**Round stepper motor with pinion, for a filament extruder**

**Who needs it**
- Makers of desktop 3D printers. The motor drives the reduction wheel of a light extruder that rides on the print carriage, so mass and length cost print speed.
- 100,000 a year.

**Performance**
- 1.8° a step.
- 0.1 N m holding torque at 1.0 A in both phases.
- Speed up to 1,000 rpm, with constant reversing.
- 2.1 V a phase, 4.2 W with both phases on.
- Fed by the printer's two current-regulated bridges, 12 to 24 V.

**Size and mass**
- Body within 40 mm diameter, 56 mm over the mounting points.
- At most 22 mm behind the mounting face and 7 mm ahead of it.
- At most 100 g with leads.

**Must fit**
- Round NEMA 14 mounting: pilot 16 +0/-0.1 mm in a 1.6 mm plate. Two M3 screws, 43.84 mm apart, come through the plate into threads in the motor.
- Extruder wheel: module 0.5, 20° pressure angle, face from 2 to 6 mm ahead of the mounting face. The motor's pinion has 10 teeth.
- Four-way XH header, 2.5 mm pitch, 350 mm away.
- Leads leave at the side, square to the line of the mounting holes. A tug on them must not load the electrical joints.

**Environment**
- Beside the hot end, in air up to 40 °C.
- Winding insulation to class H.

**Maker**
- A small-motor firm with presses, casting, moulding, machining, grinding, gear cutting, winding and assembly. It has the trade's usual suppliers of magnets, bearings, springs, electronics, cable, sintered parts, extrusions, plating and fasteners.

**Design reasoning**

**What the wheel asks of the motor**

A 10-tooth pinion of module 0.5 has a pitch radius of 2.5 mm. At 0.1 N m the tooth force is 0.1/0.0025 = 40 N, with 40 × tan 20° = 15 N pushing the gears apart, so 43 N together. It acts in the middle of the teeth, 4 mm ahead of the mounting face. This and the heat are the load cases; the motor carries nothing else.

First, the kind of stepper. A can-stack motor with claw poles is simple, but 200 steps need 100 claws inside each coil. On a 22 mm rotor that is π × 22/100 = 0.7 mm a claw, too fine to bend and hold. A hybrid gets its steps from teeth: two cores of 50 teeth, half a pitch apart, with an axial magnet between them, give 4 × 50 = 200 steps. I take the hybrid.

Its torque comes from a short rotor. Spread over 9 mm of core at 11 mm radius, 0.1 N m is 0.1/(2π × 0.011² × 0.009), about 15 kPa of shear in the air gap. That calls for a very small gap: 0.07 mm a side, between a 22 mm rotor and a 22.14 mm bore. The gap decides most of the layout.

**Keeping 0.07 mm of air**

A tube round the stator would fit in 40 mm, but it puts one more fit between the bearings and the bore. I leave it out. Two caps grip the bare stack directly. The stack's rim and bore are ground in one holding, to 0.01 mm of each other. Each cap's register and bearing pocket are turned in one chucking, to 0.02 mm. The register is 0.02 mm tight on the 34 mm stack and only 0.5 mm deep. Two caps 5.5 mm high and 9 mm of bare stack between them make the body 20 mm long.

The caps are A380 die castings, which suits 100,000 a year and shapes like ears, bosses and a lead window. The rear one is painted before turning, so its fits stay bare. The front cap carries a pilot of 15.96 mm and two ears 3 mm thick, tapped M3.

A round body has no corners for screws. Ears outside the stack would widen it, so two M2 × 18 screws run through the winding slots, 27 mm apart. The poles therefore stand 22.5° off the screw line. Each screw wears a PTFE sleeve and passes about 0.75 mm from the coils. Tightened to 0.1 N m, it pulls 0.1/(0.2 × 0.002) = 250 N, on about 2.6 mm of full thread in the rear cap.

The stator has 20 sheets of 0.5 mm M400-50A and the rotor 18. That makes 3.8 million sheets a year, so they come from progressive dies, with interlocks that hold each stack together. Each stator sheet lies a quarter turn on from the one below, which evens out the strip's thickness.

**Rotor, bearings and pinion**

Cutting the pinion on the shaft would save a piece, but gear steel is magnetic and would short the magnet from core to core. The shaft is stainless 303 and the pinion a separate piece of 42CrMo4. Only 0.625 mm of steel lies between its bore and its tooth roots, too little for a set screw, so it is pressed on, 0.006 to 0.010 mm tight, and holds 0.5 N m or more when reversing.

A collar in the middle of the shaft stops both cores, centres the magnet and takes the pressing force that would crack it. The bearings are 4 × 8 × 3 mm, shielded, with centres 15.8 mm apart. The pinion overhangs the front one by 5.1 mm, so that bearing sees 43 × 20.9/15.8 = 57 N, against a static rating of about 140 N. The shaft's weakest place is the 2.51 mm end: 43 N on a lever of 2.55 mm gives about 70 MPa in bending, against 500 MPa yield, and 2.5 × 70 = 175 MPa at the notch, against about 240 MPa in fatigue.

A three-turn wave washer behind the rear bearing pushes the rotor forward against a lip in the pilot. At 6.8 N/mm it gives 3 N, and 5 N when the stack is at its lowest, so I need no shims.

**Sixteen wire ends in 4 mm**

Each pole takes 40 turns of 0.25 mm wire, about 1.4 m or 0.5 ohm. Four in series with the leads make 2.1 ohms. The coils are needle-wound on two PPS-GF40 insulators; in the slots there is no room for a moulded wall, so aramid paper 0.2 mm thick lines them.

Splicing the coils by hand would mean joints lying loose in the 4 mm between stack and cap floor. Instead the winder wraps each wire end on a pin in the rear insulator, and a ring board 0.6 mm thick joins all sixteen pins to the four leads. The cropped joints stop 0.5 mm short of a film on the cap's floor. The pins sit behind the rotor's teeth, 0.8 mm away; a push on the shaft closes the washer by 0.5 mm, which still leaves 0.3 mm.

The FEP leads lie on a tongue of the board, under a hood of the rear insulator that fills the cap's window. The motor's own screws close this clamp, and two ribs sink 0.2 mm into the insulation. A pull thus goes into the stator.

**Closing it**

The rotor is pressed up and ground on its own journals with the magnet still dead. The wound stator goes into the rear cap, then come the rotor, the front cap and the screws. The magnet is charged in the closed motor. The pinion follows: pressing it on takes some 700 N, so an anvil backs the shaft through a 6 mm hole in the rear cap and the bearings are spared. In service the motor is exchanged whole, by two screws and a plug.

**What holds and what does not**

- Step of 1.8°: met.
- Holding torque 0.1 N m: to be tested. I estimate 0.096 to 0.123 N m, depending on what punching does to the iron. If it falls short, cores and stack must grow into the 2 mm of spare length.
- 1,000 rpm: to be tested. Torque falls toward that speed, most of all on 12 V. Back-EMF alone takes 0.1/√2 × 105 = 7.4 V; the torque left must be worked out with the inductance.
- 2.1 V and 4.2 W: met by calculation with the winding cold.
- Size: met, at 36.5 mm diameter, 50.5 mm over the ears, 20 mm behind the face and 6 mm ahead (limits 40, 56, 22 and 7).
- Mass: met, 85 g of 100 g.
- Mounting and gear: met. The pilot is 1.5 mm high in the 1.6 mm plate, the threads are 43.84 mm apart and the teeth 2 to 6 mm ahead.
- Leads: met, 390 mm long, out at the side, with an XH plug. The hold against a tug is to be tested; if they slip, the ribs must sink deeper.
- Class H: met for wire, liners, insulators, board and film. Common FR4 and PET film stop near 130 °C, 50 K short, so the board is polyimide-glass laminate and the film polyimide, both rated for 180 °C. I still limit the rear cap to 120 °C, for the sake of the air gap. The motor has no sensor, so the printer must guard that.
- Air at 40 °C: to be tested. At 80 K of rise, 33 cm² of rim and rear face shed about 2.7 W at 10 W/m²K. The copper then has 1.4 times its cold resistance and gives about 5.8 W, so the mounting plate must take the other 3.1 W. The buyer has yet to confirm that; otherwise the motor needs a heat sink.
- 100,000 a year: not shown. The processes suit it, but the hours for winding and grinding are still to be worked out.

Heat is also the weak spot of the small gap. Aluminium grows more than steel, so the register's press fit is used up about 65 K above room temperature, or 20 K at the loosest tolerances; beyond that the screws alone hold the caps. With all plays at their worst I estimate the rotor 0.055 mm off centre at 80 K above room temperature and 0.065 mm at 130 K, with 0.065 mm of gap at the least. The limit of 120 °C lies between the two, with some 0.006 mm left. That is too little on an estimate: pockets or registers need closer bands. First samples must run hot before I trust the gap.

design.py (build123d, millimetres) builds the pieces and their assembly, and ends with product, the parts list, where each made piece names the folder of its shop programs. Its other words: bodies: what moves as one, the first standing still; joins: how the copies of a body hold; joints: a tree, each at 0 in the pose drawn; flexible: thin and springy; cables: drawn only; order: each copy with the way it comes from, and how far; show: about six seconds of the product at work; part_of: the larger machine; in_place: wound, tied or threaded where it sits; yearly: how many are made in a year; spec: the ratings, loads, sizes and flows of such a product; drives: what moves each axis; tools: tool points with their payload; tolerances: datums, sizes and fits that matter, by piece. Part 1 of 2:

FILE: design.py
"""Round NEMA 14 hybrid stepper motor, 1.8 degrees a step, 1.0 A, with a 10-tooth pinion."""

import math

from build123d import *


# Body. The motor stands on its rear cap; x runs through the ears and the leads leave toward +y.
BODY_D, BODY_L, CAP_H = 36.5, 20, 5.5
ROOM_D, ROOM_FILLET, ROOM_DRAFT = 32.8, 0.5, 3  # room for the end turns
# Each cap is a light press fit on the stack's rim, which is ground with the bore; the fit is used up, no more, when the motor is 65 K warmer.
# The register's corner is cut sharp and the stack's edge is chamfered, so that the stack lies flat on its seat.
REGISTER_D, REGISTER_H, REGISTER_PRESS, REGISTER_EDGE, STACK_EDGE = 34, 0.5, 0.02, 0.1, 0.1
UNDERCUT_W, UNDERCUT_H = 0.5, 0.15  # at the floor of each bearing pocket and at each shoulder of the shaft
BOSS_D, BOSS_H, BOSS_EDGE = 4, 3.5, 0.3  # screw bosses, their height from the cap's outer face, chamfered to clear the coils
LEAD_IN, EDGE_BREAK = 0.3, 0.15
STOCK = 0.3  # on the castings' turned faces

# Front cap: the mounting face of a round NEMA 14 motor, pilot 16 +0/-0.1 and two M3 at 43.84
PILOT_D, PILOT_H, PILOT_HOLE, FRONT_DRAFT = 16 - 0.04, 1.5, 6.7, 1
RELIEF_W, RELIEF_H = 1, 0.3
EAR_PITCH, EAR_R, EAR_T, EAR_FLANK, EAR_ROOT_R = 43.84, 3.33, 3, 26, 0.8
EAR_THREAD, EAR_SINK = 3, 3.6
SEAM_ANGLE, SEAM_STEP = 25, 0.05  # the die's parting steps up under each ear
RECESS_D, RECESS_MOUTH, RECESS_H = 4, 4.3, 1.6
FRONT_WALL, FRONT_HUB_H = 2.4, 3

# Rear cap
REAR_EDGE_R, REAR_DRAFT = 0.5, 2
WINDOW_W, WINDOW_DRAFT = 7, 1
REAR_WALL, REAR_HUB_H, HUB_D = 1, 4.3, 11.6
POCKET_FLOOR, ACCESS_D = 0.8, 6  # the hole lets a guide pin lead the rotor in, and an anvil back the shaft while the pinion goes on

# Screws: JIS B 1111 pan head M2 x 18, tightened to 0.1 N m
SCREW_PITCH, HEAD_D, HEAD_H, HEAD_R, SCREW_TURNS = 27, 3.5, 1.3, 0.45, (60, 25)
CROSS_L, CROSS_W, CROSS_H, CROSS_SLOPE = 2.4, 0.55, 1.1, 55
SCREW_D, SCREW_L, THREAD_PITCH, SCREW_HOLE = 2, 18, 0.4, 2.4
SLEEVE_D, SLEEVE_L, SLEEVE_SET = 2.2, 14, 0.3  # shrunk on the shank, just under the head, it goes in with its screw and insulates it from the coils

# Stator: each sheet lies a quarter turn on from the one below, so its mark returns every fourth sheet
SHEET, STATOR_SHEETS = 0.5, 20  # the strip is bought to +0/-0.015, so the stack is 9.7 to 10 high and the body never over 20
NOTCH_W, NOTCH_H, NOTCH_R = 3.3, 1, 0.7
MARK_W, MARK_H = 1.1, 0.3
POLES, POLE_TEETH, POLE_TOOTH_PITCH, POLE_TOOTH_SHARE = 8, 6, 7.05, 0.42
NECK_W, SHOE_X, SHOE_TIP_R, YOKE_X, SLOT_BACK, SLOT_R = 3.6, 12.3, 12, 15, 15.1, 0.25
POLE_GAP_H, POLE_GAP_R = 0.5, 0.3
STATOR_PEG_D, STATOR_PEG_R, PEG_H, PEG_PRESS = 0.8, 15.2, 0.25, 0.02  # interlocks

# Rotor: two cores of 50 teeth, half a pitch apart, with the magnet between them; 4 x 50 = 200 steps a turn, inertia 16 g cm2
ROTOR_D, AIR_GAP, ROTOR_TEETH, CORE_SHEETS = 22, 0.07, 50, 9
ROTOR_TOOTH_W, ROTOR_GAP_H, ROTOR_GAP_R = 0.55, 0.6, 0.3
ROTOR_PEG_D, ROTOR_PEG_R, ROTOR_PEG_ANGLE, CORE_BORE = 1.5, 6.5, 54, 5  # a sheet fits only as stamped or half a turn on, which is 25 whole teeth
# Two index holes lie a quarter pitch off the teeth. The rear core is turned over, so with the press's pins in these holes the cores stand half a pitch apart.
INDEX_D, INDEX_R = 1.5, 8
MAGNET_D, MAGNET_BORE, MAGNET_H, MAGNET_PLAY = 20, 5.9, 1, 0.04  # centred on the shaft's collar, which is longer by the play and takes the press's force

# Shaft, in two MR84ZZ bearings on k5 journals; their radial play, MC5, takes up what the press and the warm shaft widen the inner rings.
# Each core is pressed on from its own end, up to the collar in the middle.
SHAFT_END_D, SHAFT_OUT, SHAFT_CHAMFER = 2.5, 6, 0.35
BEARING_BORE, BEARING_D, BEARING_W, BEARING_EDGE = 4, 8, 3, 0.1
INNER_RING_D, SHIELD_D, SHIELD_BORE, SHIELD_SET = 5.2, 6.8, 5.3, 0.15
BALL_D, BALL_CIRCLE = 1.2, 6
JOURNAL_PRESS, CORE_PRESS, POCKET_PLAY = 0.004, 0.04, 0.01  # the cores' seats are knurled
PINION_PRESS = 0.01  # the most that the thin rim takes; the seat is ground to each lot of bores, 0.006 to 0.01 tight, and holds 0.5 N m or more
COLLAR_D, SHOULDER_D, JOURNAL_OVER, BEARING_SINK = 5.8, 4.9, 0.3, 0.4
# The wave washer, three turns crest to crest at 6.8 N/mm, presses the rotor forward onto the pilot's lip: 3 N as drawn, 5 N on the lowest stack
WASHER_D, WASHER_BORE, WASHER_T, WASHER_GAP, WASHER_FREE, WAVES, WASHER_TURNS = 7.8, 6.2, 0.1, 0.8, 1.25, 3, 3

# Bands on the drawings, as [under, over] the size as drawn, and zones of position
JOURNAL_BAND = [0.001 - JOURNAL_PRESS, 0.006 - JOURNAL_PRESS]  # k5 on the bearing's bore
PINION_SEAT_BAND, PINION_BORE_BAND = [-0.003, 0.001], [0, 0.004]
POCKET_ZONE, BORE_ZONE = 0.02, 0.01  # each bearing pocket to its register, the stator's bore to its rim

# Pinion: meshes with the extruder's module 0.5 wheel
MODULE, PINION_TEETH, PRESSURE_ANGLE, PINION_W, PINION_TURN = 0.5, 10, 20, 4, 23
BACKLASH = 0.03

# Slot insulators and coils: 40 turns of 0.25 wire a pole give 2.1 ohms a phase with board and leads, and hold 0.1 N m at 1 A in both phases
LINER_T, LINER_PLAY = 0.2, 0.02  # no mould here fills so thin a wall, so the slots take paper liners
LINER_LAP, LAP_PLAY = 0.6, 0.05  # each liner stands out of the stack at both ends and reaches into the insulators
PLATE_T, PLATE_D, PLATE_BORE, BOBBIN_R = 0.8, 32.2, 22.4, 0.3
FLANGE_W, FLANGE_H, LIP_W, LIP_H = 5.2, 2.3, 3.6, 2
POST_D, POST_H, POST_R, POST_HOLE, POST_HOLE_H = 1, 1.3, 14.7, 1.3, 1.2
WIRE_D, LAYERS, LAYER_T = 0.25, 5, 0.26

# Terminals: two pins a pole in the rear insulator. The winder wraps each coil's start and finish on them, through a gate in the flange.
TERMINAL_D, TERMINAL_X, TERMINAL_Y, TERMINAL_PRESS = 0.5, 10.7, 1.55, 0.04
# Lugs and pins lie behind the rotor's teeth, and stay clear of them when a push on the shaft closes the wave washer.
LUG_W, LUG_Z, LUG_H, WRAP_H, WRAP_PLAY = 2.1, 0.8, 0.8, 0.6, 0.02
JOINT_H = 0.4  # the pins' tips, the cropped leads and their solder stand this far out of the board, 0.5 short of the film

# Connection board, and the film that lines the rear cap under it
BOARD_D, BOARD_BORE, BOARD_T, BOARD_NOTCH, BOARD_R = 31.6, 13, 0.6, 4.8, 0.5
TERMINAL_HOLE, PILOT_PLAY, LEAD_HOLE, LEAD_PAD_Y = 0.7, 0.1, 0.6, 14.3  # the posts enter the board first and lead the pins in
FILM_D, FILM_T = 31, 0.2

# Lead outlet: the leads lie on a tongue of the board, under a hood of the rear insulator that fills the window and clocks the cap.
# The screws close this clamp between stack and sill, and two ribs in the hood sink into the leads' insulation.
HOOD_PLAY, CHANNEL_PLAY = 0.1, 0.1
CHEEK_Y, RIB_YS, RIB_R, LEAD_SQUEEZE = 16.1, (15.8, 16.7), 0.4, 0.2

# Plug: JST XHP-4, for the 0.64 square posts of an XH header at 2.5 pitch
WAYS, WAY_PITCH, LEAD_D = 4, 2.5, 1.3
PLUG_W, PLUG_L, PLUG_T, PLUG_FLANGE = 10.7, 7.6, 4.1, 0.8
KEY_PITCH, KEY_W, KEY_H, KEY_L = 8.7, 1, 0.8, 5.8
LATCH_W, LATCH_L, BAND_W, BAND_H = 1.1, 3.2, 1, 0.15
WAY_W, WAY_H, PLUG_NOSE, PIN_HOLE, PIN_W = 1.9, 2.9, 0.7, 0.9, 0.64
SOCKET_L, CRIMP_Z, CRIMP_L, CRIMP_D, CONTACT_PLAY = 3, 4.4, 2, 1.7, 0.05
LANCE_W, LANCE_L, LANCE_H = 0.8, 1.8, 0.4
PLUG_AT = Pos(-14.6, 57.2, 8.6) * Rot(0, 0, -3) * Rot(21, 0, 0) * Rot(0, 111, 0)

# The leads, 26 AWG in FEP and 390 long, lie in seven lengths in a twisted hank
HANK = {
    "blue": [
        (0.5, 24.6, 2.6), (0.4, 24.8, 2.5), (1.9, 40.8, 0.7), (4.3, 57.3, 1.3), (4.7, 68.6, 2.1), (3.5, 73.5, 4.3), (4.2, 76.5, 8.2),
        (5.8, 75.4, 12.9), (5.9, 69.9, 16.5), (6, 67.4, 16.5), (8.6, 57.1, 14.6), (8.4, 48.1, 14), (6.8, 39.5, 12.7), (3.7, 29.8, 12.4),
        (0.4, 25.6, 11.7), (-3.5, 24.7, 9.7), (-5.8, 27.5, 5.5), (-5.9, 29, 4.4), (-2.2, 44.3, 1.6), (-0.6, 58.3, 2.3), (-0.3, 65.6, 4.2),
        (0, 68.7, 7.1), (1.4, 68.9, 12.1), (2.5, 65.9, 14.5), (4.2, 61.8, 14.5), (6.1, 56.9, 14.4), (5.4, 52.1, 15.5), (0.6, 39.5, 16.4),
        (-2.3, 33.6, 15.5), (-6, 27.9, 10.8), (-8.1, 28.6, 6.5), (-8.4, 31.1, 4.4), (-6.2, 42.8, 3.4), (-5.7, 53.2, 4.5), (-6.6, 60.4, 6.3),
        (-6.2, 63.7, 7.4), (-3.1, 66.3, 10), (2.3, 63.8, 12.4), (3.6, 59.3, 14), (1.6, 54.1, 16.6), (0.8, 51, 17.5), (-1.7, 41.1, 17.4),
        (-6.6, 29.4, 17.2), (-8.6, 25.8, 14.2), (-9.4, 25.6, 9.3), (-9.6, 30.5, 5.5), (-7.5, 36.8, 4.5), (-2.6, 43.6, 4.7), (0.7, 48.6, 3.8),
        (0.8, 54.9, 1.1), (-2.7, 58.3, 0.9),
    ],
    "green": [
        (-2, 25.9, 5.6), (-1.5, 29.1, 5.1), (2.3, 32.8, 4.2), (3, 33.6, 4.4), (7.1, 45.8, 8), (6.8, 50.2, 9.7), (7.7, 53.9, 9.7), (6.6, 60.9, 6.9),
        (4.4, 65.3, 5.6), (3.5, 71.7, 7.5), (4.9, 73.2, 10.3), (6.4, 72.4, 13.1), (8.1, 65.2, 17.1), (7.4, 55.8, 17.9), (6.8, 52.2, 15.6),
        (6.9, 48.1, 11.9), (6.1, 45.4, 11), (4.2, 34.1, 13.4), (0.7, 27.7, 14.4), (-1.1, 26.4, 13.3), (-4.1, 26.6, 8), (-4.4, 29.5, 4),
        (-3.2, 36.1, 2.4), (-2.1, 47.2, 3.8), (-2.4, 57.2, 4.6), (-1.1, 65.5, 6.3), (1.6, 68.4, 9), (4.3, 68, 12.5), (5.4, 62.6, 15.4),
        (4.3, 58.9, 16.1), (3.4, 55.1, 16.5), (2, 48.8, 13.9), (0.9, 40.5, 12.2), (0.9, 33.1, 12.1), (-4, 26.7, 11.8), (-8, 26.7, 9.7),
        (-10.7, 31, 7.5), (-10.8, 36.2, 8.1), (-8, 43.4, 12.2), (-6.2, 46.4, 13.5), (-1.9, 55.5, 10.7), (-3.7, 57.9, 8.6), (-6.2, 60.4, 8),
        (-6.8, 64.3, 8.8), (-3.9, 67.3, 10.6), (-0.3, 66.4, 12.6), (1.2, 60.8, 15), (0.3, 57.3, 16.6), (-0.1, 50.8, 16.4), (0.2, 45.3, 15.3),
        (-2.1, 37.4, 16.3), (-5, 27.8, 17.4), (-7.3, 22.7, 15.4), (-8.5, 21.3, 11), (-8.3, 24.7, 6), (-7.2, 29.6, 4.5), (-5, 35.6, 5.4),
        (1.3, 46.3, 6.4), (1.5, 52, 5.5), (-0.8, 55.4, 5.5),
    ],
    "red": [
        (-2.3, 25.8, 4.3), (-1.8, 27.9, 3.7), (0.7, 31.1, 1.8), (3.6, 40.6, 2.1), (5.6, 51.8, 4.8), (8.7, 58.2, 5.2), (9.2, 62.6, 4.4),
        (7.1, 65.5, 3.5), (3.7, 66.6, 4.2), (-0.3, 64.9, 10.2), (-0.9, 61.8, 14.4), (-0.9, 56.3, 16), (-2.7, 50.9, 16.2), (-2.9, 43.8, 15),
        (-6.4, 34.5, 15.5), (-9.2, 31.3, 14.9), (-11, 28.7, 11.2), (-10.6, 29.7, 4.5), (-8.6, 32.9, 1.9), (-5.2, 40.1, 1.3), (-1.3, 51.6, 3),
        (1.1, 61.2, 3), (1.7, 71.2, 3.8), (2.3, 76.3, 6.9), (3.2, 76.7, 11), (4, 75.1, 13.2), (7.5, 66.3, 15), (8.9, 58.1, 16.9), (8, 52, 16.3),
        (6.8, 45.4, 12.7), (5.7, 37.7, 10.2), (1, 29.1, 10.2), (-0.6, 28.2, 9.4), (-3.6, 28.5, 7), (-5, 32.4, 4.2), (-3.1, 40.3, 5.2),
        (-1.3, 48, 6.8), (-1.9, 57.5, 6.9), (-3.7, 64.1, 7), (-2.4, 67.2, 9.2), (0.5, 67.6, 11.8), (5.1, 63.1, 13.8), (6.7, 57.8, 15.9),
        (5.7, 54.7, 17.1), (2.2, 44.9, 17.7), (-2, 33.2, 17.7), (-4.5, 25.4, 16.7), (-7, 22.5, 13.1), (-8.1, 23.3, 9.3), (-7.5, 26, 7),
        (-4.2, 31.4, 7.4), (1.3, 38.4, 10.6), (4.1, 46, 13.9), (5.9, 53.9, 13.6), (5.7, 57.3, 11.1), (2.7, 59.3, 6.2), (-4.1, 58.8, 3.4),
    ],
    "yellow": [
        (-3.5, 26, 3), (-1.9, 30.4, 3.3), (4, 35.8, 6.7), (8, 44.7, 9.8), (7.2, 53.8, 8.4), (5.6, 61.4, 7.9), (5.9, 66.4, 6.1), (4.8, 69.9, 5.5),
        (4.3, 73.4, 7.5), (5.7, 74.8, 10.6), (7.1, 73.9, 13.1), (7.1, 65.2, 18.7), (6.1, 59.7, 17.3), (4.6, 54.8, 13.6), (5.2, 51.8, 11.9),
        (5.5, 47.4, 12), (4, 38, 14), (2.2, 33.1, 13.8), (0.4, 28.5, 11.8), (-3.6, 26.3, 6), (-4.5, 29.1, 2.6), (-2.8, 35, 0.9), (1.6, 44, 1.8),
        (6.3, 52.2, 3.3), (8.8, 57.9, 2.9), (7.5, 62.7, 2.4), (3.3, 65.1, 3.7), (-0.5, 64.6, 8), (-1.2, 62.2, 12), (0.4, 56.4, 14.9),
        (1.7, 49.5, 15.6), (2.9, 46.5, 15.2), (2.6, 36.3, 15.3), (-0.7, 28.2, 16), (-4.9, 25.7, 14.7), (-9, 27.3, 11.1), (-10.5, 31.8, 9.6),
        (-9.7, 38.3, 11.8), (-6.5, 44, 14), (-2, 51.4, 14.1), (-1.3, 58.3, 11.2), (-2, 66.5, 7.2), (-0.9, 70, 6.8), (1.7, 72.7, 8.7),
        (3.9, 72.4, 11.2), (5, 68.4, 14.6), (3.4, 62.8, 16.1), (1, 55.4, 13.8), (-1, 50.9, 15.5), (-2.8, 44.6, 17.5), (-5.5, 35.2, 17.6),
        (-6.9, 30.2, 15.4), (-8.1, 28.4, 10.6), (-8.2, 31.2, 6), (-6.9, 35.1, 5), (-2.9, 40.9, 7.4), (1.7, 46.5, 9.4), (2.2, 51.8, 9.1),
        (-1.4, 55.4, 8.5),
    ],
}
LEAD_COLOURS = {"yellow": "#e8ac1e", "red": "#d21e28", "green": "#0c8a50", "blue": "#1450b4"}  # on the board's pads, from -x to +x
PLUG_ORDER = ["yellow", "green", "red", "blue"]

# Worked out from the sizes above
POLE_ANGLE = 360 / POLES
POLE_ANGLES = [POLE_ANGLE * (k + 0.5) for k in range(POLES)]
STACK_Z, STACK_H = CAP_H - REGISTER_H, STATOR_SHEETS * SHEET
CORE_H = CORE_SHEETS * SHEET
BORE_D = ROTOR_D + 2 * AIR_GAP
STACK_D, POCKET_D = REGISTER_D + REGISTER_PRESS, BEARING_D + POCKET_PLAY
REAR_BEARING_Z = POCKET_FLOOR + WASHER_GAP
FRONT_BEARING_Z = BODY_L - FRONT_HUB_H + BEARING_SINK
COLLAR_Z, COLLAR_H = STACK_Z + CORE_H, MAGNET_H + MAGNET_PLAY
POCKET_TOP = FRONT_BEARING_Z + BEARING_W - BODY_L
SHAFT_TOP = BODY_L + SHAFT_OUT
JOURNAL_R, SEAT_R, END_R = (BEARING_BORE + JOURNAL_PRESS) / 2, (CORE_BORE + CORE_PRESS) / 2, (SHAFT_END_D + PINION_PRESS) / 2
LINER = LINER_T + LINER_PLAY
COIL_X0, COIL_X1, BOBBIN_W = SHOE_X + LINER, YOKE_X - LINER, NECK_W + 2 * LINER
COIL_X, COIL_W, COIL_BUILD, BOBBIN_H = (COIL_X0 + COIL_X1) / 2, COIL_X1 - COIL_X0, LAYERS * LAYER_T, STACK_H + 2 * PLATE_T
BOARD_Z = STACK_Z - FLANGE_H - BOARD_T
TERMINAL_L = FLANGE_H + BOARD_T + JOINT_H - LUG_Z
LEAD_Z, CHANNEL_W = BOARD_Z + BOARD_T + LEAD_D / 2, WAYS * LEAD_D + CHANNEL_PLAY
TONGUE_W = CHANNEL_W - 2 * HOOD_PLAY
LEAD_XS = [(k - (WAYS - 1) / 2) * LEAD_D for k in range(WAYS)]
WAY_XS = [(k - (WAYS - 1) / 2) * WAY_PITCH for k in range(WAYS)]
SCREW_XS, EAR_XS = (-SCREW_PITCH / 2, SCREW_PITCH / 2), (-EAR_PITCH / 2, EAR_PITCH / 2)
WINDOW_Y = math.sqrt((BODY_D / 2) ** 2 - (WINDOW_W / 2) ** 2)
ON_BASE = (Align.CENTER, Align.CENTER, Align.MIN)
UNDER_TOP = (Align.CENTER, Align.CENTER, Align.MAX)


def tan(degrees):
    return math.tan(math.radians(degrees))


def polar(r, degrees):
    return r * math.cos(math.radians(degrees)), r * math.sin(math.radians(degrees))


def turned(point, degrees):
    c, s = polar(1, degrees)
    return point[0] * c - point[1] * s, point[0] * s + point[1] * c


LIP_ANGLES = [k * POLE_ANGLE for k in range(1, POLES, 2)]
POST_PLACES = [polar(POST_R, a) for a in LIP_ANGLES]
TERMINALS = [[turned((TERMINAL_X, y), a) for y in (-TERMINAL_Y, TERMINAL_Y)] for a in POLE_ANGLES]


def half_section(points):
    """A face in the XZ plane from (radius, height) corners, to be revolved about z."""
    with BuildSketch(Plane.XZ, mode=Mode.PRIVATE) as section:
        Polygon(*points, align=None)
    return section.sketch


def cap_room(wall, hub_h):
    """What the die's core leaves free in a cap whose outer face is z = 0: a ring round the hub, less the screw bosses."""
    top, lean = CAP_H + 1, tan(ROOM_DRAFT)
    rim = lambda z: (ROOM_D / 2 + (z - STACK_Z) * lean, z)
    hub = lambda z: (HUB_D / 2 + (hub_h - z) * lean, z)
    with BuildPart(mode=Mode.PRIVATE) as bosses:
        with BuildSketch(Plane.XY.offset(wall)):
            with PolarLocations((SCREW_PITCH + ROOM_D) / 4, 2):
                SlotCenterToCenter((ROOM_D - SCREW_PITCH) / 2, BOSS_D + 2 * (BOSS_H - wall) * lean)
        extrude(amount=BOSS_H - wall, taper=ROOM_DRAFT)
        chamfer(bosses.edges().group_by(Axis.Z)[-1], BOSS_EDGE)
    with BuildPart(mode=Mode.PRIVATE) as room:
        with BuildSketch(Plane.XZ) as section:
            Polygon((0, hub_h), hub(hub_h), hub(wall), rim(wall), rim(top), (0, top), align=None)
            fillet(section.vertices().group_by(Axis.Y)[0], ROOM_FILLET)
        revolve(axis=Axis.Z)
        add(bosses.part, mode=Mode.SUBTRACT)
    return room.part


def register_section():
    """The turned seat of the stack and the rim with its broken edge, in a cap whose outer face is z = 0."""
    r, inner, top, rim = REGISTER_D / 2, ROOM_D / 2 - 1, CAP_H + 1, BODY_D / 2 - EDGE_BREAK
    return [(inner, STACK_Z), (r, STACK_Z), (r, CAP_H - REGISTER_EDGE), (r + REGISTER_EDGE, CAP_H), (rim, CAP_H), (rim + 1, CAP_H - 1), (rim + 1, top), (inner, top)]


def pocket_section(hole_d, floor, hub_h):
    """A bearing pocket with its lead-in, its undercut and the hole through its floor, in a cap whose outer face is z = 0."""
    r, out = POCKET_D / 2, -PILOT_H - 1
    undercut = [(r + UNDERCUT_H, floor), (r + UNDERCUT_H, floor + UNDERCUT_W), (r, floor + UNDERCUT_W)]
    return [(0, out), (hole_d / 2, out), (hole_d / 2, floor), *undercut, (r, hub_h - LEAD_IN), (r + LEAD_IN, hub_h), (0, hub_h)]


def front_body(stock=0):
    """The front cap's outside with its room, mounting face at z = 0; with stock, as it is cast."""
    lean, r = tan(FRONT_DRAFT), BODY_D / 2
    r_ear = r - (CAP_H - EAR_T) * lean
    touch = polar(EAR_R, 90 - EAR_FLANK)
    touch_x, seam_y = EAR_PITCH / 2 + touch[0], polar(r, SEAM_ANGLE)[1]
    with BuildPart(mode=Mode.PRIVATE) as seam:
        with Locations((0, 0, -EAR_T)):
            Box(EAR_PITCH, 2 * seam_y, CAP_H, align=UNDER_TOP)
            Cone(r_ear - SEAM_STEP - CAP_H * lean, r_ear - SEAM_STEP, CAP_H, align=UNDER_TOP, mode=Mode.SUBTRACT)
    with BuildPart(mode=Mode.PRIVATE) as cap:
        with BuildSketch(Plane.XY.offset(-EAR_T)) as flange:
            Circle(r_ear)
            with BuildLine():
                waist = touch[1] + touch_x * tan(EAR_FLANK)
                for s in (1, -1):
                    Line((0, s * waist), (s * touch_x, s * touch[1]))
                    ThreePointArc((s * touch_x, s * touch[1]), (s * (EAR_PITCH / 2 + EAR_R), 0), (s * touch_x, -s * touch[1]))
                    Line((s * touch_x, -s * touch[1]), (0, -s * waist))
            make_face()
            fillet([v for v in flange.vertices() if abs(math.hypot(v.X, v.Y) - r_ear) < 0.01 and abs(v.Y) > 1], EAR_ROOT_R)
        extrude(amount=EAR_T + stock, taper=FRONT_DRAFT)
        with Locations((0, 0, -EAR_T)):
            Cone(r + stock * lean, r_ear, CAP_H - EAR_T + stock, align=UNDER_TOP)
        add(seam.part, mode=Mode.SUBTRACT)
        with BuildSketch():
            Circle(PILOT_D / 2 + stock)
        extrude(amount=PILOT_H, taper=ROOM_DRAFT if stock else 0)
        add(cap_room(FRONT_WALL, FRONT_HUB_H), rotation=(180, 0, 0), mode=Mode.SUBTRACT)
    return cap.part


def make_front_cap():
    with BuildPart() as cap:
        add(front_body())
        chamfer(cap.faces().sort_by(Axis.Z)[-1].edges(), EDGE_BREAK)
        for points in (register_section(), pocket_section(PILOT_HOLE, -POCKET_TOP, FRONT_HUB_H)):
            revolve(half_section([(r, -z) for r, z in points]), Axis.Z, mode=Mode.SUBTRACT)
        with BuildSketch():
            Circle(PILOT_D / 2 + RELIEF_W)
            Circle(PILOT_D / 2, mode=Mode.SUBTRACT)
        extrude(amount=-RELIEF_H, mode=Mode.SUBTRACT)
        with Locations(*[(x, 0) for x in EAR_XS]):
            CounterSinkHole(EAR_THREAD / 2, EAR_SINK / 2, counter_sink_angle=90)
        with Locations(*[(x, 0) for x in SCREW_XS]):
            CounterBoreHole(SCREW_HOLE / 2, RECESS_D / 2, RECESS_H)
            CounterSinkHole(SCREW_HOLE / 2, RECESS_MOUTH / 2, counter_sink_angle=90)
        with Locations(*[(x, 0, -RECESS_H) for x in SCREW_XS]):  # leads the sleeve in
            Cone(SCREW_HOLE / 2, SCREW_HOLE / 2 + EDGE_BREAK, EDGE_BREAK, align=UNDER_TOP, mode=Mode.SUBTRACT)
        with Locations(*[(x, y, -FRONT_WALL) for x, y in POST_PLACES]):  # the insulator's posts clock the cap
            Cylinder(POST_HOLE / 2, POST_HOLE_H, align=ON_BASE, mode=Mode.SUBTRACT)
    return cap.part


def rear_outside(stock=0):
    r, lean = BODY_D / 2, tan(REAR_DRAFT)
    with BuildPart(mode=Mode.PRIVATE) as outside:
        Cone(r - CAP_H * lean, r + stock * lean, CAP_H + stock, align=ON_BASE)
        fillet(outside.faces().sort_by(Axis.Z)[0].edges(), REAR_EDGE_R)
    return outside.part


def lead_window():
    """Its sill carries the board's tongue."""
    with BuildPart(mode=Mode.PRIVATE) as window:
        with BuildSketch(Plane.XY.offset(BOARD_Z)):
            with Locations((0, ROOM_D / 2)):
                Rectangle(WINDOW_W, WINDOW_W)
        extrude(amount=CAP_H, taper=-WINDOW_DRAFT)
    return window.part


def rear_body(stock=0):
    """The rear cap's outside with its room and window, rear face at z = 0; with stock, as it is cast."""
    with BuildPart(mode=Mode.PRIVATE) as cap:
        add(rear_outside(stock))
        add(cap_room(REAR_WALL, REAR_HUB_H), mode=Mode.SUBTRACT)
        add(lead_window(), mode=Mode.SUBTRACT)
    return cap.part


def make_rear_cap():
    with BuildPart() as cap:
        add(rear_body())
        for points in (register_section(), pocket_section(ACCESS_D, POCKET_FLOOR, REAR_HUB_H)):
            revolve(half_section(points), Axis.Z, mode=Mode.SUBTRACT)
        with Locations(*[(x, 0, BOSS_H) for x in SCREW_XS]):
            CounterSinkHole(SCREW_D / 2, SCREW_D / 2 + LEAD_IN, counter_sink_angle=90)
    return cap.part


def slot_corners(inset=0):
    """The corners of the slot that lies on +x, from one shoe tip round to the other; inset: inside a liner that thick."""
    half, shoe = POLE_ANGLE / 2, POLE_TOOTH_PITCH * (POLE_TEETH - 1 + POLE_TOOTH_SHARE) / 2
    tip, neck = polar(SHOE_TIP_R, shoe), NECK_W / 2 + inset
    slope = (SHOE_X - tip[0]) / (tip[1] - NECK_W / 2)
    lift, (c, s) = inset * math.hypot(1, slope), polar(1, half)
    shoe_back = lambda y: (SHOE_X + lift - (y - NECK_W / 2) * slope, y)
    yoke = YOKE_X - inset
    side = [turned(p, -half) for p in (shoe_back(tip[1]), shoe_back(neck), (yoke, neck), (yoke, (SLOT_BACK - inset - yoke * c) / s))]
    return side + [(x, -y) for x, y in side[::-1]]


def slot_outline():
    """The slot with its mouth, which runs out into the bore."""
    corners = slot_corners()
    x, y = corners[0]
    inward = (BORE_D / 2 - 1) / SHOE_TIP_R
    return [(x * inward, y * inward), *corners, (x * inward, -y * inward)]


def gap_corners(r, width, depth, root_r, over):
    """The vee between two teeth on the circle r, run on by over past its mouth; root_r rounds it. depth is positive outward."""
    way, mouth = math.copysign(1, depth), math.sqrt(r * r - width * width / 4)
    centre = abs(r + depth - mouth) - root_r
    flank = math.atan2(width / 2, centre) - math.asin(root_r / math.hypot(width / 2, centre))
    half = width / 2 + over * math.tan(flank)
    return [(mouth - way * over, -half), (mouth + way * width / 2 / math.tan(flank), 0), (mouth - way * over, half)]


def tooth_gap(r, width, depth, root_r):
    with BuildSketch(mode=Mode.PRIVATE) as gap:
        Polygon(*gap_corners(r, width, depth, root_r, 0.2)[:: 1 if depth > 0 else -1], align=None)
        fillet(gap.vertices().sort_by(Axis.Y)[1], root_r)
    return gap.sketch


POLE_GAP_W = BORE_D / 2 * math.radians(POLE_TOOTH_PITCH) * (1 - POLE_TOOTH_SHARE)
POLE_GAP_ANGLES = [a + POLE_TOOTH_PITCH * (k + 1 - POLE_TEETH / 2) for a in POLE_ANGLES for k in range(POLE_TEETH - 1)]
NOTCH_ANGLES, MARK_ANGLE = POLE_ANGLES[0::2], POLE_ANGLES[-1]
STATOR_PEGS = [polar(STATOR_PEG_R, a) for a in POLE_ANGLES[1::2]]
ROTOR_GAP_W = math.pi * ROTOR_D / ROTOR_TEETH - ROTOR_TOOTH_W
ROTOR_GAP_ANGLES = [(k + 1 / 4) * 360 / ROTOR_TEETH for k in range(ROTOR_TEETH)]
ROTOR_PEGS = [polar(ROTOR_PEG_R, a + s * ROTOR_PEG_ANGLE) for a in (0, 180) for s in (-1, 1)]
INDEX_HOLES = [(-INDEX_R, 0), (INDEX_R, 0)]


def lamination(outline, pegs, peg_d, end):
    """A sheet with half-sheared interlocks; the end sheet of a stack has holes in their place."""
    # The die's opening is PEG_PRESS wider than its punch; the strip layout names one diameter for both
    with BuildPart() as sheet:
        extrude(outline, SHEET)
        with Locations(*pegs):
            Cylinder(peg_d / 2, SHEET if end else PEG_H, align=ON_BASE, mode=Mode.SUBTRACT)
        if not end:
            with Locations(*[(x, y, SHEET) for x, y in pegs]):
                Cylinder((peg_d + PEG_PRESS) / 2, PEG_H, align=ON_BASE)
    return sheet.part


def make_stator_lamination(end=False):
    with BuildSketch(mode=Mode.PRIVATE) as slot:
        Polygon(*slot_outline(), align=None)
        fillet([v for v in slot.vertices() if math.hypot(v.X, v.Y) > SHOE_X], SLOT_R)
    gap = tooth_gap(BORE_D / 2, POLE_GAP_W, POLE_GAP_H, POLE_GAP_R)
    with BuildSketch() as outline:
        Circle(STACK_D / 2)
        Circle(BORE_D / 2, mode=Mode.SUBTRACT)
        with PolarLocations(0, POLES):
            add(slot.sketch, mode=Mode.SUBTRACT)
        with Locations(*[Rot(0, 0, a) for a in POLE_GAP_ANGLES]):
            add(gap, mode=Mode.SUBTRACT)
        with PolarLocations(STACK_D / 2, len(NOTCH_ANGLES), NOTCH_ANGLES[0]):
            RectangleRounded(2 * NOTCH_H, NOTCH_W, NOTCH_R, mode=Mode.SUBTRACT)
        with PolarLocations(STACK_D / 2, 1, MARK_ANGLE):
            RectangleRounded(2 * MARK_H, MARK_W, SLOT_R, mode=Mode.SUBTRACT)
    return lamination(outline.sketch, STATOR_PEGS, STATOR_PEG_D, end)


def outer_stator_sheet(end):
    """A sheet that enters a cap: the rim's outer edge is chamfered."""
    r, face, inward = STACK_D / 2, SHEET * end, -1 if end else 1
    with BuildPart() as sheet:
        add(make_stator_lamination(end))
        revolve(half_section([(r - STACK_EDGE, face), (r + 1, face), (r + 1, face + inward * (1 + STACK_EDGE))]), Axis.Z, mode=Mode.SUBTRACT)
    return sheet.part


def make_stator_first_lamination():
    return outer_stator_sheet(end=False)


def make_stator_end_lamination():
    return outer_stator_sheet(end=True)


def make_rotor_lamination(end=False):
    gap = tooth_gap(ROTOR_D / 2, ROTOR_GAP_W, -ROTOR_GAP_H, ROTOR_GAP_R)
    with BuildSketch() as outline:
        Circle(ROTOR_D / 2)
        Circle(CORE_BORE / 2, mode=Mode.SUBTRACT)
        with PolarLocations(0, ROTOR_TEETH, ROTOR_GAP_ANGLES[0]):
            add(gap, mode=Mode.SUBTRACT)
        with Locations(*INDEX_HOLES):
            Circle(INDEX_D / 2, mode=Mode.SUBTRACT)
    return lamination(outline.sketch, ROTOR_PEGS, ROTOR_PEG_D, end)


def make_rotor_end_lamination():
    return make_rotor_lamination(end=True)


def shaft_section():
    """(radius, height) from the rear end to the front end, heights as in the motor."""
    journal, seat, end, shoulder, land = JOURNAL_R, SEAT_R, END_R, SHOULDER_D / 2, SEAT_R - EDGE_BREAK
    foot, rear, collar_top = REAR_BEARING_Z - JOURNAL_OVER, REAR_BEARING_Z + BEARING_W, COLLAR_Z + COLLAR_H
    cone = FRONT_BEARING_Z + BEARING_W + JOURNAL_OVER
    return [
        (journal - LEAD_IN, foot), (journal, foot + LEAD_IN), (journal, rear),
        (land, rear), (seat, rear + LEAD_IN), (seat, COLLAR_Z),
        (COLLAR_D / 2, COLLAR_Z), (COLLAR_D / 2, collar_top),
        (seat, collar_top), (seat, collar_top + CORE_H), (shoulder, collar_top + CORE_H + LEAD_IN),
        (shoulder, FRONT_BEARING_Z - LEAD_IN), (land, FRONT_BEARING_Z),
        (journal, FRONT_BEARING_Z), (journal, cone), (end, cone + journal - end),
        (end, SHAFT_TOP - SHAFT_CHAMFER), (end - SHAFT_CHAMFER, SHAFT_TOP),
    ]


# The radius that each undercut is sunk into, and the height of its rear flank
SHAFT_UNDERCUTS = [(JOURNAL_R, REAR_BEARING_Z + BEARING_W - UNDERCUT_W), (SEAT_R, COLLAR_Z - UNDERCUT_W), (SEAT_R, COLLAR_Z + COLLAR_H), (JOURNAL_R, FRONT_BEARING_Z)]


def make_shaft():
    points = shaft_section()
    with BuildPart() as shaft:
        with BuildSketch(Plane.XZ):
            Polygon((0, points[0][1]), *points, (0, SHAFT_TOP), align=None)
            with Locations(*[(r - UNDERCUT_H, z) for r, z in SHAFT_UNDERCUTS]):
                Rectangle(2 * UNDERCUT_H, UNDERCUT_W, align=(Align.MIN, Align.MIN), mode=Mode.SUBTRACT)
        revolve(axis=Axis.Z)
    return shaft.part


PINION_D, PINION_BORE = MODULE * (PINION_TEETH + 2), SHAFT_END_D


def make_pinion():
    pitch_r = MODULE * PINION_TEETH / 2
    base_r, root_r, tip_r = polar(pitch_r, PRESSURE_ANGLE)[0], pitch_r - 1.25 * MODULE, PINION_D / 2
    involute = lambda r: math.degrees(math.tan(a := math.acos(base_r / r)) - a)
    half = lambda r: 90 / PINION_TEETH - math.degrees(BACKLASH / 2 / pitch_r) + involute(pitch_r) - involute(r)
    radii, step, waist_r = (base_r, (base_r + tip_r) / 2, tip_r), 360 / PINION_TEETH, root_r + 0.45 * MODULE
    with BuildPart() as pinion:
        with BuildSketch():
            with BuildLine():
                for a in (step * k for k in range(PINION_TEETH)):
                    for s in (-1, 1):
                        Line(polar(waist_r, a + s * half(base_r)), polar(base_r, a + s * half(base_r)))
                        ThreePointArc(*[polar(r, a + s * half(r)) for r in radii])
                    ThreePointArc(polar(tip_r, a - half(tip_r)), polar(tip_r, a), polar(tip_r, a + half(tip_r)))
                    ThreePointArc(polar(waist_r, a + half(base_r)), polar(root_r, a + step / 2), polar(waist_r, a + step - half(base_r)))
            make_face()
            Circle(PINION_BORE / 2, mode=Mode.SUBTRACT)
        extrude(amount=PINION_W)
        chamfer([e for e in pinion.edges().filter_by(GeomType.CIRCLE) if e.is_closed], LEAD_IN)
    return pinion.part


def make_slot_liner():
    """A strip of insulating paper, creased to the walls of the slot on +x."""
    outside, inside = slot_corners(LINER_PLAY), slot_corners(LINER)
    with BuildPart() as liner:
        with BuildSketch() as section:
            Polygon(*outside, *inside[::-1], align=None)
            for corners, r in ((outside, 2 * LINER_T), (inside, LINER_T)):
                fillet([section.vertices().sort_by_distance((x, y, 0))[0] for x, y in corners[1:-1]], r)
        extrude(amount=STACK_H + 2 * LINER_LAP)
    return liner.part


def lip_sector(y):
    """The four sectors round the lips. Each ends y from the axes of its two poles: short of them if y is positive, past them if not."""
    side = [turned((x, y), -POLE_ANGLE / 2) for x in (SHOE_X, PLATE_D / 2 + 2)]
    with BuildSketch(mode=Mode.PRIVATE) as sectors:
        with PolarLocations(0, len(LIP_ANGLES), LIP_ANGLES[0]):
            Polygon(*side, *[(x, -y) for x, y in side[::-1]], align=None)
    return sectors.sketch


def plate_openings():
    """The slots in an insulator's plate, which take the liners' ends. Behind each lip the rim is open, and the wall above bridges it."""
    opening = slot_corners(-LAP_PLAY)
    with BuildSketch(mode=Mode.PRIVATE) as openings:
        with PolarLocations(0, POLES):
            Polygon((ROTOR_D / 2, opening[0][1]), *opening, (ROTOR_D / 2, opening[-1][1]), align=None)
        add(lip_sector(FLANGE_W / 2))
    return openings.sketch


def neck_rounding():
    """What is taken off the two edges of a neck, where the wire bends over the plate."""
    with BuildPart(mode=Mode.PRIVATE) as edges:
        with BuildSketch(Plane.YZ):
            Rectangle(BOBBIN_W, 2 * PLATE_T, align=(Align.CENTER, Align.MIN))
            RectangleRounded(NECK_W - 2 * LAP_PLAY, 2 * PLATE_T, BOBBIN_R, mode=Mode.SUBTRACT)
        extrude(amount=COIL_W / 2, both=True)
    return edges.part


def make_slot_insulator():
    """z = 0 lies on the stack's end face: four lips reach into the slots, bobbin flanges and posts stand up."""
    rounding = neck_rounding()
    with BuildPart() as insulator:
        with BuildSketch():
            Circle(PLATE_D / 2)
            Circle(PLATE_BORE / 2, mode=Mode.SUBTRACT)
            add(plate_openings(), mode=Mode.SUBTRACT)
        extrude(amount=PLATE_T)
        with PolarLocations(COIL_X, POLES, POLE_ANGLES[0]):
            add(rounding, mode=Mode.SUBTRACT)
        with BuildSketch(Plane.XY.offset(PLATE_T)):
            Circle(PLATE_D / 2)
            Polygon(*[turned(corner, k * POLE_ANGLE) for k in range(POLES) for corner in slot_corners(LINER)[3:5]], align=None, mode=Mode.SUBTRACT)
            add(lip_sector(-FLANGE_W / 2), mode=Mode.INTERSECT)
            with PolarLocations(COIL_X0 - PLATE_T / 2, POLES, POLE_ANGLES[0]):
                Rectangle(PLATE_T, FLANGE_W)
        extrude(amount=FLANGE_H - PLATE_T)
        with BuildSketch(Plane.XY.offset(-LIP_H)):
            with PolarLocations(SLOT_BACK - LINER - PLATE_T / 2, len(LIP_ANGLES), LIP_ANGLES[0]):
                Rectangle(PLATE_T, LIP_W)
        extrude(amount=LIP_H + FLANGE_H)
        chamfer(insulator.edges().group_by(Axis.Z)[0], EDGE_BREAK)
        with Locations(*[(x, y, FLANGE_H) for x, y in POST_PLACES]):
            Cylinder(POST_D / 2, POST_H, align=ON_BASE)
        chamfer(insulator.edges().group_by(Axis.Z)[-1], EDGE_BREAK)
    return insulator.part


def lead_hood():
    """Roof, cheeks and ribs of the lead outlet, placed as on the terminal insulator. Its mouth is flared all round."""
    half, channel, back = WINDOW_W / 2 - HOOD_PLAY, CHANNEL_W / 2, SLOT_BACK + LAP_PLAY
    roof, foot = FLANGE_H - LEAD_D - CHANNEL_PLAY, FLANGE_H + BOARD_T - HOOD_PLAY
    with BuildPart(mode=Mode.PRIVATE) as hood:
        with BuildSketch(Plane.YZ):
            Polygon((back, 0), (WINDOW_Y - PLATE_T, 0), (WINDOW_Y - PLATE_T, -REGISTER_H), (WINDOW_Y, -REGISTER_H), (WINDOW_Y, roof - LEAD_IN), (WINDOW_Y - LEAD_IN, roof), (back, roof), align=None)
            with Locations(*[(y, FLANGE_H - LEAD_D + LEAD_SQUEEZE - RIB_R) for y in RIB_YS]):
                Circle(RIB_R)
        extrude(amount=half, both=True)
        with BuildSketch():
            Polygon((channel, CHEEK_Y), (half, CHEEK_Y), (half, WINDOW_Y), (channel + LEAD_IN, WINDOW_Y), (channel, WINDOW_Y - LEAD_IN), align=None)
            mirror(about=Plane.YZ)
        extrude(amount=foot)
        chamfer([e for e in hood.edges().group_by(Axis.Z)[-1] if abs(e.center().X) > half - HOOD_PLAY], LEAD_IN)
    return hood.part


def make_terminal_insulator():
    """The rear insulator: the front one with a wire gate and two lugs for the pins at each pole, and the lead outlet."""
    flange = COIL_X0 - PLATE_T
    with BuildPart() as insulator:
        add(make_slot_insulator())
        with BuildSketch(Plane.XY.offset(PLATE_T)):
            with PolarLocations(flange + PLATE_T / 2, POLES, POLE_ANGLES[0]):
                Rectangle(2 * PLATE_T, 2 * TERMINAL_Y - LUG_W)
        extrude(amount=FLANGE_H, mode=Mode.SUBTRACT)
        with BuildSketch(Plane.XY.offset(LUG_Z)):
            with PolarLocations(TERMINAL_X, POLES, POLE_ANGLES[0]):
                with GridLocations(0, 2 * TERMINAL_Y, 1, 2):
                    Circle(LUG_W / 2)
                    Rectangle(flange - TERMINAL_X, LUG_W, align=(Align.MIN, Align.CENTER))
                    Circle((TERMINAL_D - TERMINAL_PRESS) / 2, mode=Mode.SUBTRACT)
        extrude(amount=LUG_H)
        add(lead_hood())
    return insulator.part


def make_terminal_pin():
    """z = 0 is the tip that goes through the board."""
    with BuildPart() as pin:
        Cylinder(TERMINAL_D / 2, TERMINAL_L, align=ON_BASE)
        chamfer(pin.edges().filter_by(GeomType.CIRCLE), TERMINAL_D / 5)
    return pin.part


def make_coil():
    """The winding of one pole, about x. Its start, from the lowest layer, and its finish run through the gate and are wrapped on their pins."""
    pin, face, gate = TERMINAL_X - COIL_X, -COIL_W / 2, TERMINAL_Y - LUG_W / 2 - WIRE_D
    lowest, wrap = -BOBBIN_H / 2 - WIRE_D, -STACK_H / 2 - LUG_Z - LUG_H - WRAP_H / 2
    beside = TERMINAL_Y - (TERMINAL_D + WIRE_D) / 2 - 2 * WRAP_PLAY
    start = [(0, -gate, lowest), (face - PLATE_T, -gate, lowest), (pin, -gate, wrap), (pin, -beside, wrap)]
    finish = [(0, gate, wrap), (pin, gate, wrap), (pin, beside, wrap)]
    with BuildPart() as coil:
        with BuildSketch(Plane.YZ):
            RectangleRounded(BOBBIN_W + 2 * COIL_BUILD, BOBBIN_H + 2 * COIL_BUILD, BOBBIN_R + COIL_BUILD)
            RectangleRounded(BOBBIN_W, BOBBIN_H, BOBBIN_R, mode=Mode.SUBTRACT)
        extrude(amount=COIL_W / 2, both=True)
        fillet([e for e in coil.edges() if abs(e.center().X) > COIL_W / 4], LINER_T)
        for points in (start, finish):
            with BuildLine():
                FilletPolyline(*points, radius=WIRE_D)
            with BuildSketch(Plane.YZ):
                with Locations(points[0][1:]):
                    Circle(WIRE_D / 2)
            sweep()
        with Locations(*[(pin, y, wrap) for y in (-TERMINAL_Y, TERMINAL_Y)]):
            Cylinder(TERMINAL_D / 2 + WIRE_D, WRAP_H)
            Cylinder((TERMINAL_D + WRAP_PLAY) / 2, WRAP_H, mode=Mode.SUBTRACT)
    return coil.part


LEAD_PADS = [(x, LEAD_PAD_Y) for x in LEAD_XS]
TONGUE_Y = WINDOW_Y - HOOD_PLAY


def notched_ring(outside):
    """A ring round the rear hub, notched for the screw bosses."""
    with BuildSketch(mode=Mode.PRIVATE) as outline:
        Circle(outside / 2)
        Circle(BOARD_BORE / 2, mode=Mode.SUBTRACT)
        with PolarLocations(SCREW_PITCH / 2 + BOARD_NOTCH / 2, 2):
            SlotCenterToCenter(BOARD_NOTCH, BOARD_NOTCH, mode=Mode.SUBTRACT)
    return outline.sketch


def board_outline():
    """The ring with the tongue that the leads lie on."""
    with BuildSketch(mode=Mode.PRIVATE) as outline:
        add(notched_ring(BOARD_D))
        with Locations((0, TONGUE_Y)):
            Rectangle(TONGUE_W, TONGUE_Y - LEAD_PAD_Y, align=(Align.CENTER, Align.MAX))
        fillet([v for v in outline.vertices() if v.Y > LEAD_PAD_Y], BOARD_R)
    return outline.sketch


def make_insulating_film():
    with BuildPart() as film:
        extrude(notched_ring(FILM_D), FILM_T)
    return film.part


def make_connection_board():
    with BuildPart() as board:
        with BuildSketch():
            add(board_outline())
            for places, d in ((sum(TERMINALS, []), TERMINAL_HOLE), (LEAD_PADS, LEAD_HOLE), (POST_PLACES, POST_D + PILOT_PLAY)):
                with Locations(*places):
                    Circle(d / 2, mode=Mode.SUBTRACT)
        extrude(amount=BOARD_T)
    return board.part


def ring(outside, bore, height, edge=0):
    with BuildPart() as part:
        with BuildSketch():
            Circle(outside / 2)
            Circle(bore / 2, mode=Mode.SUBTRACT)
        extrude(amount=height)
        if edge:
            chamfer(part.edges().filter_by(GeomType.CIRCLE), edge)
    return part.part


def make_rotor_magnet():
    return ring(MAGNET_D, MAGNET_BORE, MAGNET_H)


def make_screw_sleeve():
    """Drawn as shrunk."""
    return ring(SLEEVE_D, SCREW_D, SLEEVE_L)


def make_bearing_inner_ring():
    with BuildPart() as inner:
        add(ring(INNER_RING_D, BEARING_BORE, BEARING_W, BEARING_EDGE))
        with Locations((0, 0, BEARING_W / 2)):
            Torus(BALL_CIRCLE / 2, (BALL_D + SHIELD_BORE - INNER_RING_D) / 2, mode=Mode.SUBTRACT)
    return inner.part


def make_bearing_outer_ring():
    """With its cage and two shields, which lie a little under the faces."""
    with BuildPart() as outer:
        add(ring(BEARING_D, SHIELD_BORE, BEARING_W, BEARING_EDGE))
        with Locations((0, 0, 0), (0, 0, BEARING_W)):
            Cylinder(SHIELD_D / 2, 2 * SHIELD_SET, mode=Mode.SUBTRACT)
        with Locations((0, 0, BEARING_W / 2)):
            Torus(BALL_CIRCLE / 2, BALL_D / 2)
    return outer.part


def make_wave_washer():
    """Drawn at its free height."""
    merge, steps = WASHER_T / 5, 8 * WAVES
    rise = (WASHER_FREE - merge) / WASHER_TURNS
    swing = (rise + merge - WASHER_T) / 2
    wave = lambda d: [(*polar(d / 2, 360 * k / steps), swing * (1 - math.sin(2 * math.pi * WAVES * k / steps))) for k in range(steps)]
    with BuildPart() as washer:
        underside = Face.make_surface_from_curves(*[Edge.make_spline(wave(d), periodic=True) for d in (WASHER_BORE, WASHER_D)])
        for k in range(WASHER_TURNS):
            add(Pos(0, 0, k * rise) * Rot(0, 0, k * 180 / WAVES) * Solid.extrude(underside, (0, 0, WASHER_T)))
    return washer.part

def make_screw():
    with BuildPart() as screw:
        Cylinder(HEAD_D / 2, HEAD_H, align=ON_BASE)
        fillet(screw.edges().group_by(Axis.Z)[-1], HEAD_R)
        Cylinder(SCREW_D / 2, SCREW_L, align=UNDER_TOP)
        chamfer(screw.edges().group_by(Axis.Z)[0], 0.6 * THREAD_PITCH)
        for plane in (Plane.XZ, Plane.YZ):  # cross recess, size 1
            with BuildSketch(plane):
                with Locations((0, HEAD_H)):
                    Trapezoid(CROSS_L, CROSS_H, CROSS_SLOPE, rotation=180, align=(Align.CENTER, Align.MIN))
            extrude(amount=CROSS_W / 2, both=True, mode=Mode.SUBTRACT)
        with Locations((0, 0, HEAD_H)):
            Cone(CROSS_W / 3, CROSS_L / 4, CROSS_H, align=UNDER_TOP, mode=Mode.SUBTRACT)
    return screw.part


def make_plug_housing():
    """The mating face is z = 0 and the leads enter at the top; the lances latch in the side -y, the keys stand on +y."""
    with BuildPart() as plug:
        Box(PLUG_W, PLUG_T, PLUG_L, align=ON_BASE)
        chamfer(plug.edges().group_by(Axis.Z)[0], LEAD_IN)
        with Locations((0, KEY_H / 2, PLUG_L)):
            Box(PLUG_W + 2 * PLUG_FLANGE, PLUG_T + KEY_H, PLUG_FLANGE, align=UNDER_TOP)
        with Locations((-KEY_PITCH / 2, (PLUG_T + KEY_H) / 2, PLUG_L), (KEY_PITCH / 2, (PLUG_T + KEY_H) / 2, PLUG_L)):
            Box(KEY_W, KEY_H, KEY_L, align=UNDER_TOP)
        with Locations((0, -PLUG_T / 2, LATCH_L)):
            Box(PLUG_W - 2 * LEAD_IN, 2 * BAND_H, BAND_W, align=ON_BASE, mode=Mode.SUBTRACT)
        with Locations(*[(x, 0) for x in WAY_XS]):
            Box(PIN_HOLE, PIN_HOLE, PLUG_L, align=ON_BASE, mode=Mode.SUBTRACT)
            with Locations((0, 0, PLUG_NOSE)):
                Box(WAY_W, WAY_H, PLUG_L, align=ON_BASE, mode=Mode.SUBTRACT)
            with Locations((0, -PLUG_T / 2)):
                Box(LATCH_W, PLUG_T / 2, LATCH_L, align=ON_BASE, mode=Mode.SUBTRACT)
    return plug.part


def make_crimp_contact():
    """A socket for the header's post, its crimp barrel and its lance; z = 0 is its nose."""
    side, catch = CONTACT_PLAY - WAY_H / 2, LATCH_L - PLUG_NOSE - CONTACT_PLAY
    with BuildPart() as contact:
        Box(WAY_W - 2 * CONTACT_PLAY, WAY_H - 2 * CONTACT_PLAY, SOCKET_L, align=ON_BASE)
        Cylinder(CRIMP_D / 2, CRIMP_Z + CRIMP_L, align=ON_BASE)
        Box(PIN_W, PIN_W, SOCKET_L, align=ON_BASE, mode=Mode.SUBTRACT)
        with Locations((0, 0, CRIMP_Z)):
            Cylinder(LEAD_D / 2, CRIMP_L, align=ON_BASE, mode=Mode.SUBTRACT)
        with BuildSketch(Plane.YZ):
            Polygon((side, catch - LANCE_L), (side, catch), (side - LANCE_H, catch), align=None)
        extrude(amount=LANCE_W / 2, both=True)
    return contact.part


if __name__ == "__main__":
    stator_sheet, rotor_sheet, rotor_end = make_stator_lamination(), make_rotor_lamination(), make_rotor_end_lamination()
    liner, terminal, coil = make_slot_liner(), make_terminal_pin(), make_coil()
    screw, sleeve, contact = make_screw(), make_screw_sleeve(), make_crimp_contact()
    inner_ring, outer_ring = make_bearing_inner_ring(), make_bearing_outer_ring()
    stator_places = [Pos(0, 0, STACK_Z + k * SHEET) * Rot(0, 0, 90 * k) for k in range(STATOR_SHEETS)]
    cores = [Pos(0, 0, COLLAR_Z) * Rot(180, 0, 0), Pos(0, 0, COLLAR_Z + COLLAR_H)]
    assembly = Compound(children=[
        Location() * make_rear_cap(),  # Rear cap-1
        Pos(0, 0, BODY_L) * make_front_cap(),  # Front cap-1
        stator_places[0] * make_stator_first_lamination(),  # Stator first lamination-1
        *[place * stator_sheet for place in stator_places[1:-1]],  # Stator lamination
        stator_places[-1] * make_stator_end_lamination(),  # Stator end lamination-1
        *[Pos(0, 0, STACK_Z - LINER_LAP) * Rot(0, 0, k * POLE_ANGLE) * liner for k in range(POLES)],  # Slot liner
        Pos(0, 0, STACK_Z) * Rot(0, 180, 0) * make_terminal_insulator(),  # Terminal insulator-1
        Pos(0, 0, STACK_Z + STACK_H) * make_slot_insulator(),  # Slot insulator-1
        *[Pos(x, y, BOARD_Z - JOINT_H) * terminal for pair in TERMINALS for x, y in pair],  # Terminal pin
        *[Rot(0, 0, a) * Pos(COIL_X, 0, STACK_Z + STACK_H / 2) * coil for a in POLE_ANGLES],  # Coil
        Pos(0, 0, BOARD_Z) * make_connection_board(),  # Connection board-1
        Pos(0, 0, REAR_WALL) * make_insulating_film(),  # Insulating film-1
        *[Pos(x, 0, BODY_L - RECESS_H - SLEEVE_SET - SLEEVE_L) * sleeve for x in SCREW_XS],  # Screw sleeve
        *[Pos(x, 0, BODY_L - RECESS_H) * Rot(0, 0, turn) * screw for x, turn in zip(SCREW_XS, SCREW_TURNS)],  # Screw
        Pos(0, 0, POCKET_FLOOR - (WASHER_FREE - WASHER_GAP) / 2) * make_wave_washer(),  # Wave washer-1
        *[Pos(0, 0, z) * outer_ring for z in (REAR_BEARING_Z, FRONT_BEARING_Z)],  # Bearing outer ring
        *[Pos(0, 0, z) * inner_ring for z in (REAR_BEARING_Z, FRONT_BEARING_Z)],  # Bearing inner ring
        Location() * make_shaft(),  # Shaft-1
        *[core * Pos(0, 0, k * SHEET) * rotor_sheet for core in cores for k in range(CORE_SHEETS - 1)],  # Rotor lamination
        *[core * Pos(0, 0, CORE_H - SHEET) * rotor_end for core in cores],  # Rotor end lamination
        Pos(0, 0, COLLAR_Z) * make_rotor_magnet(),  # Rotor magnet-1
        Pos(0, 0, SHAFT_TOP - PINION_W) * Rot(0, 0, PINION_TURN) * make_pinion(),  # Pinion-1
        PLUG_AT * make_plug_housing(),  # Plug housing-1
        *[PLUG_AT * Pos(x, 0, PLUG_NOSE) * contact for x in WAY_XS],  # Crimp contact
    ])


def copies(name, first, last):
    return [f"{name}-{k}" for k in range(first, last + 1)]


STATOR_STACK = ["Stator first lamination-1", *copies("Stator lamination", 1, STATOR_SHEETS - 2), "Stator end lamination-1"]
REAR_CORE, FRONT_CORE = [copies("Rotor lamination", k * (CORE_SHEETS - 1) + 1, (k + 1) * (CORE_SHEETS - 1)) + [f"Rotor end lamination-{k + 1}"] for k in (0, 1)]
COILS, PINS, CONTACTS = copies("Coil", 1, POLES), copies("Terminal pin", 1, 2 * POLES), copies("Crimp contact", 1, WAYS)
UP, DOWN = [0, 0, 1], [0, 0, -1]
BEARING = "ball bearing MR84ZZ 4 x 8 x 3, shielded, radial play MC5, high-temperature grease"


def lead(colour, pad_x):
    """From its pad on the board, under the hood's ribs and through the hank, into the crimp of its contact."""
    way, inward = WAY_XS[PLUG_ORDER.index(colour)], -Plane(PLUG_AT).z_dir
    mouth, crimp = ((PLUG_AT * Pos(way, 0, z)).position for z in (PLUG_L, PLUG_NOSE + CRIMP_Z))
    hank = Edge.make_spline([Vector(pad_x, WINDOW_Y, LEAD_Z), *map(Vector, HANK[colour]), mouth], [Vector(0, 1, 0), inward], scale=False)
    steps = round(hank.length / (3 * LEAD_D))
    points = [
        ((pad_x, LEAD_PAD_Y, LEAD_Z), (0, 1, 0)), *[((pad_x, y, LEAD_Z - LEAD_SQUEEZE / 2), (0, 1, 0)) for y in RIB_YS],
        *[(hank @ (k / steps), hank % (k / steps)) for k in range(steps + 1)],
        (crimp, inward),
    ]
    return {"d": LEAD_D, "finish": f"{LEAD_COLOURS[colour]} plastic", "through": [["stator", list(at), list(heading)] for at, heading in points]}


def stacked(name, sheets, way=UP):
    return {"group": name, "steps": [{"put": sheets[:1]}, *[{"put": [sheet], "from": way, "travel": 2} for sheet in sheets[1:]]]}


def sleeved_screw(k):
    return {"group": f"sleeved screw {k}", "steps": [{"put": [f"Screw-{k}"]}, {"put": [f"Screw sleeve-{k}"], "from": DOWN, "travel": 20}]}


def cap_drawing(register_z, pocket_z):
    """Register and bearing pocket are turned in one chucking, and hold the rotor in the middle of the stator's bore."""
    register = [0, -REGISTER_D / 2, register_z]
    return {"datums": [register], "features": [{"at": register, "size": "JS6"}, {"at": [POCKET_D / 2, 0, pocket_z], "size": "H6", "position": POCKET_ZONE}]}


def stator_drawing(face_z=0):
    """Rim and bore are ground in one holding."""
    face, rim = [*polar(COIL_X, POLE_ANGLES[0]), face_z], [STACK_D / 2, 0, SHEET / 2]
    return {"datums": [face, rim], "features": [{"at": rim, "size": "js5"}, {"at": [0, 0, SHEET / 2], "d": BORE_D, "size": "JS5", "position": BORE_ZONE}]}


def rotor_drawing():
    """The teeth are ground on the shaft, running on its journals, to a run-out of 0.01."""
    return {"features": [{"at": [0, 0, SHEET / 2], "d": ROTOR_D, "size": "js5"}]}


def shaft_drawing():
    collar, seat = [(SEAT_R + COLLAR_D / 2) / 2, 0, COLLAR_Z], [END_R, 0, SHAFT_TOP - PINION_W / 2]
    journals = [[JOURNAL_R, 0, z + BEARING_W / 2] for z in (REAR_BEARING_Z, FRONT_BEARING_Z)]
    return {"datums": [collar, journals[0]], "features": [*[{"at": at, "size": JOURNAL_BAND} for at in journals], {"at": seat, "size": PINION_SEAT_BAND}]}


def pinion_drawing():
    bore = [PINION_BORE / 2, 0, PINION_W / 2]
    return {"datums": [bore], "features": [{"at": bore, "size": PINION_BORE_BAND}]}


product = {
    "name": "Round NEMA 14 hybrid stepper motor 36 x 20 with 10-tooth pinion",
    "yearly": 100000,
    "pieces": {
        "Front cap": {"folder": "front_cap", "material": "aluminium A380", "finish": "aluminium"},
        "Rear cap": {"folder": "rear_cap", "material": "aluminium A380", "finish": "black paint"},
        # The stator's sheets are ground and blackened as a stack, and the rotor's are ground on their shaft; these steps are listed sheet by sheet
        "Stator first lamination": {"folder": "stator_first_lamination", "material": "electrical steel M400-50A", "finish": "blackened steel"},
        "Stator lamination": {"folder": "stator_lamination", "material": "electrical steel M400-50A", "finish": "blackened steel"},
        "Stator end lamination": {"folder": "stator_end_lamination", "material": "electrical steel M400-50A", "finish": "blackened steel"},
        "Rotor lamination": {"folder": "rotor_lamination", "material": "electrical steel M400-50A", "finish": "steel"},
        "Rotor end lamination": {"folder": "rotor_end_lamination", "material": "electrical steel M400-50A", "finish": "steel"},
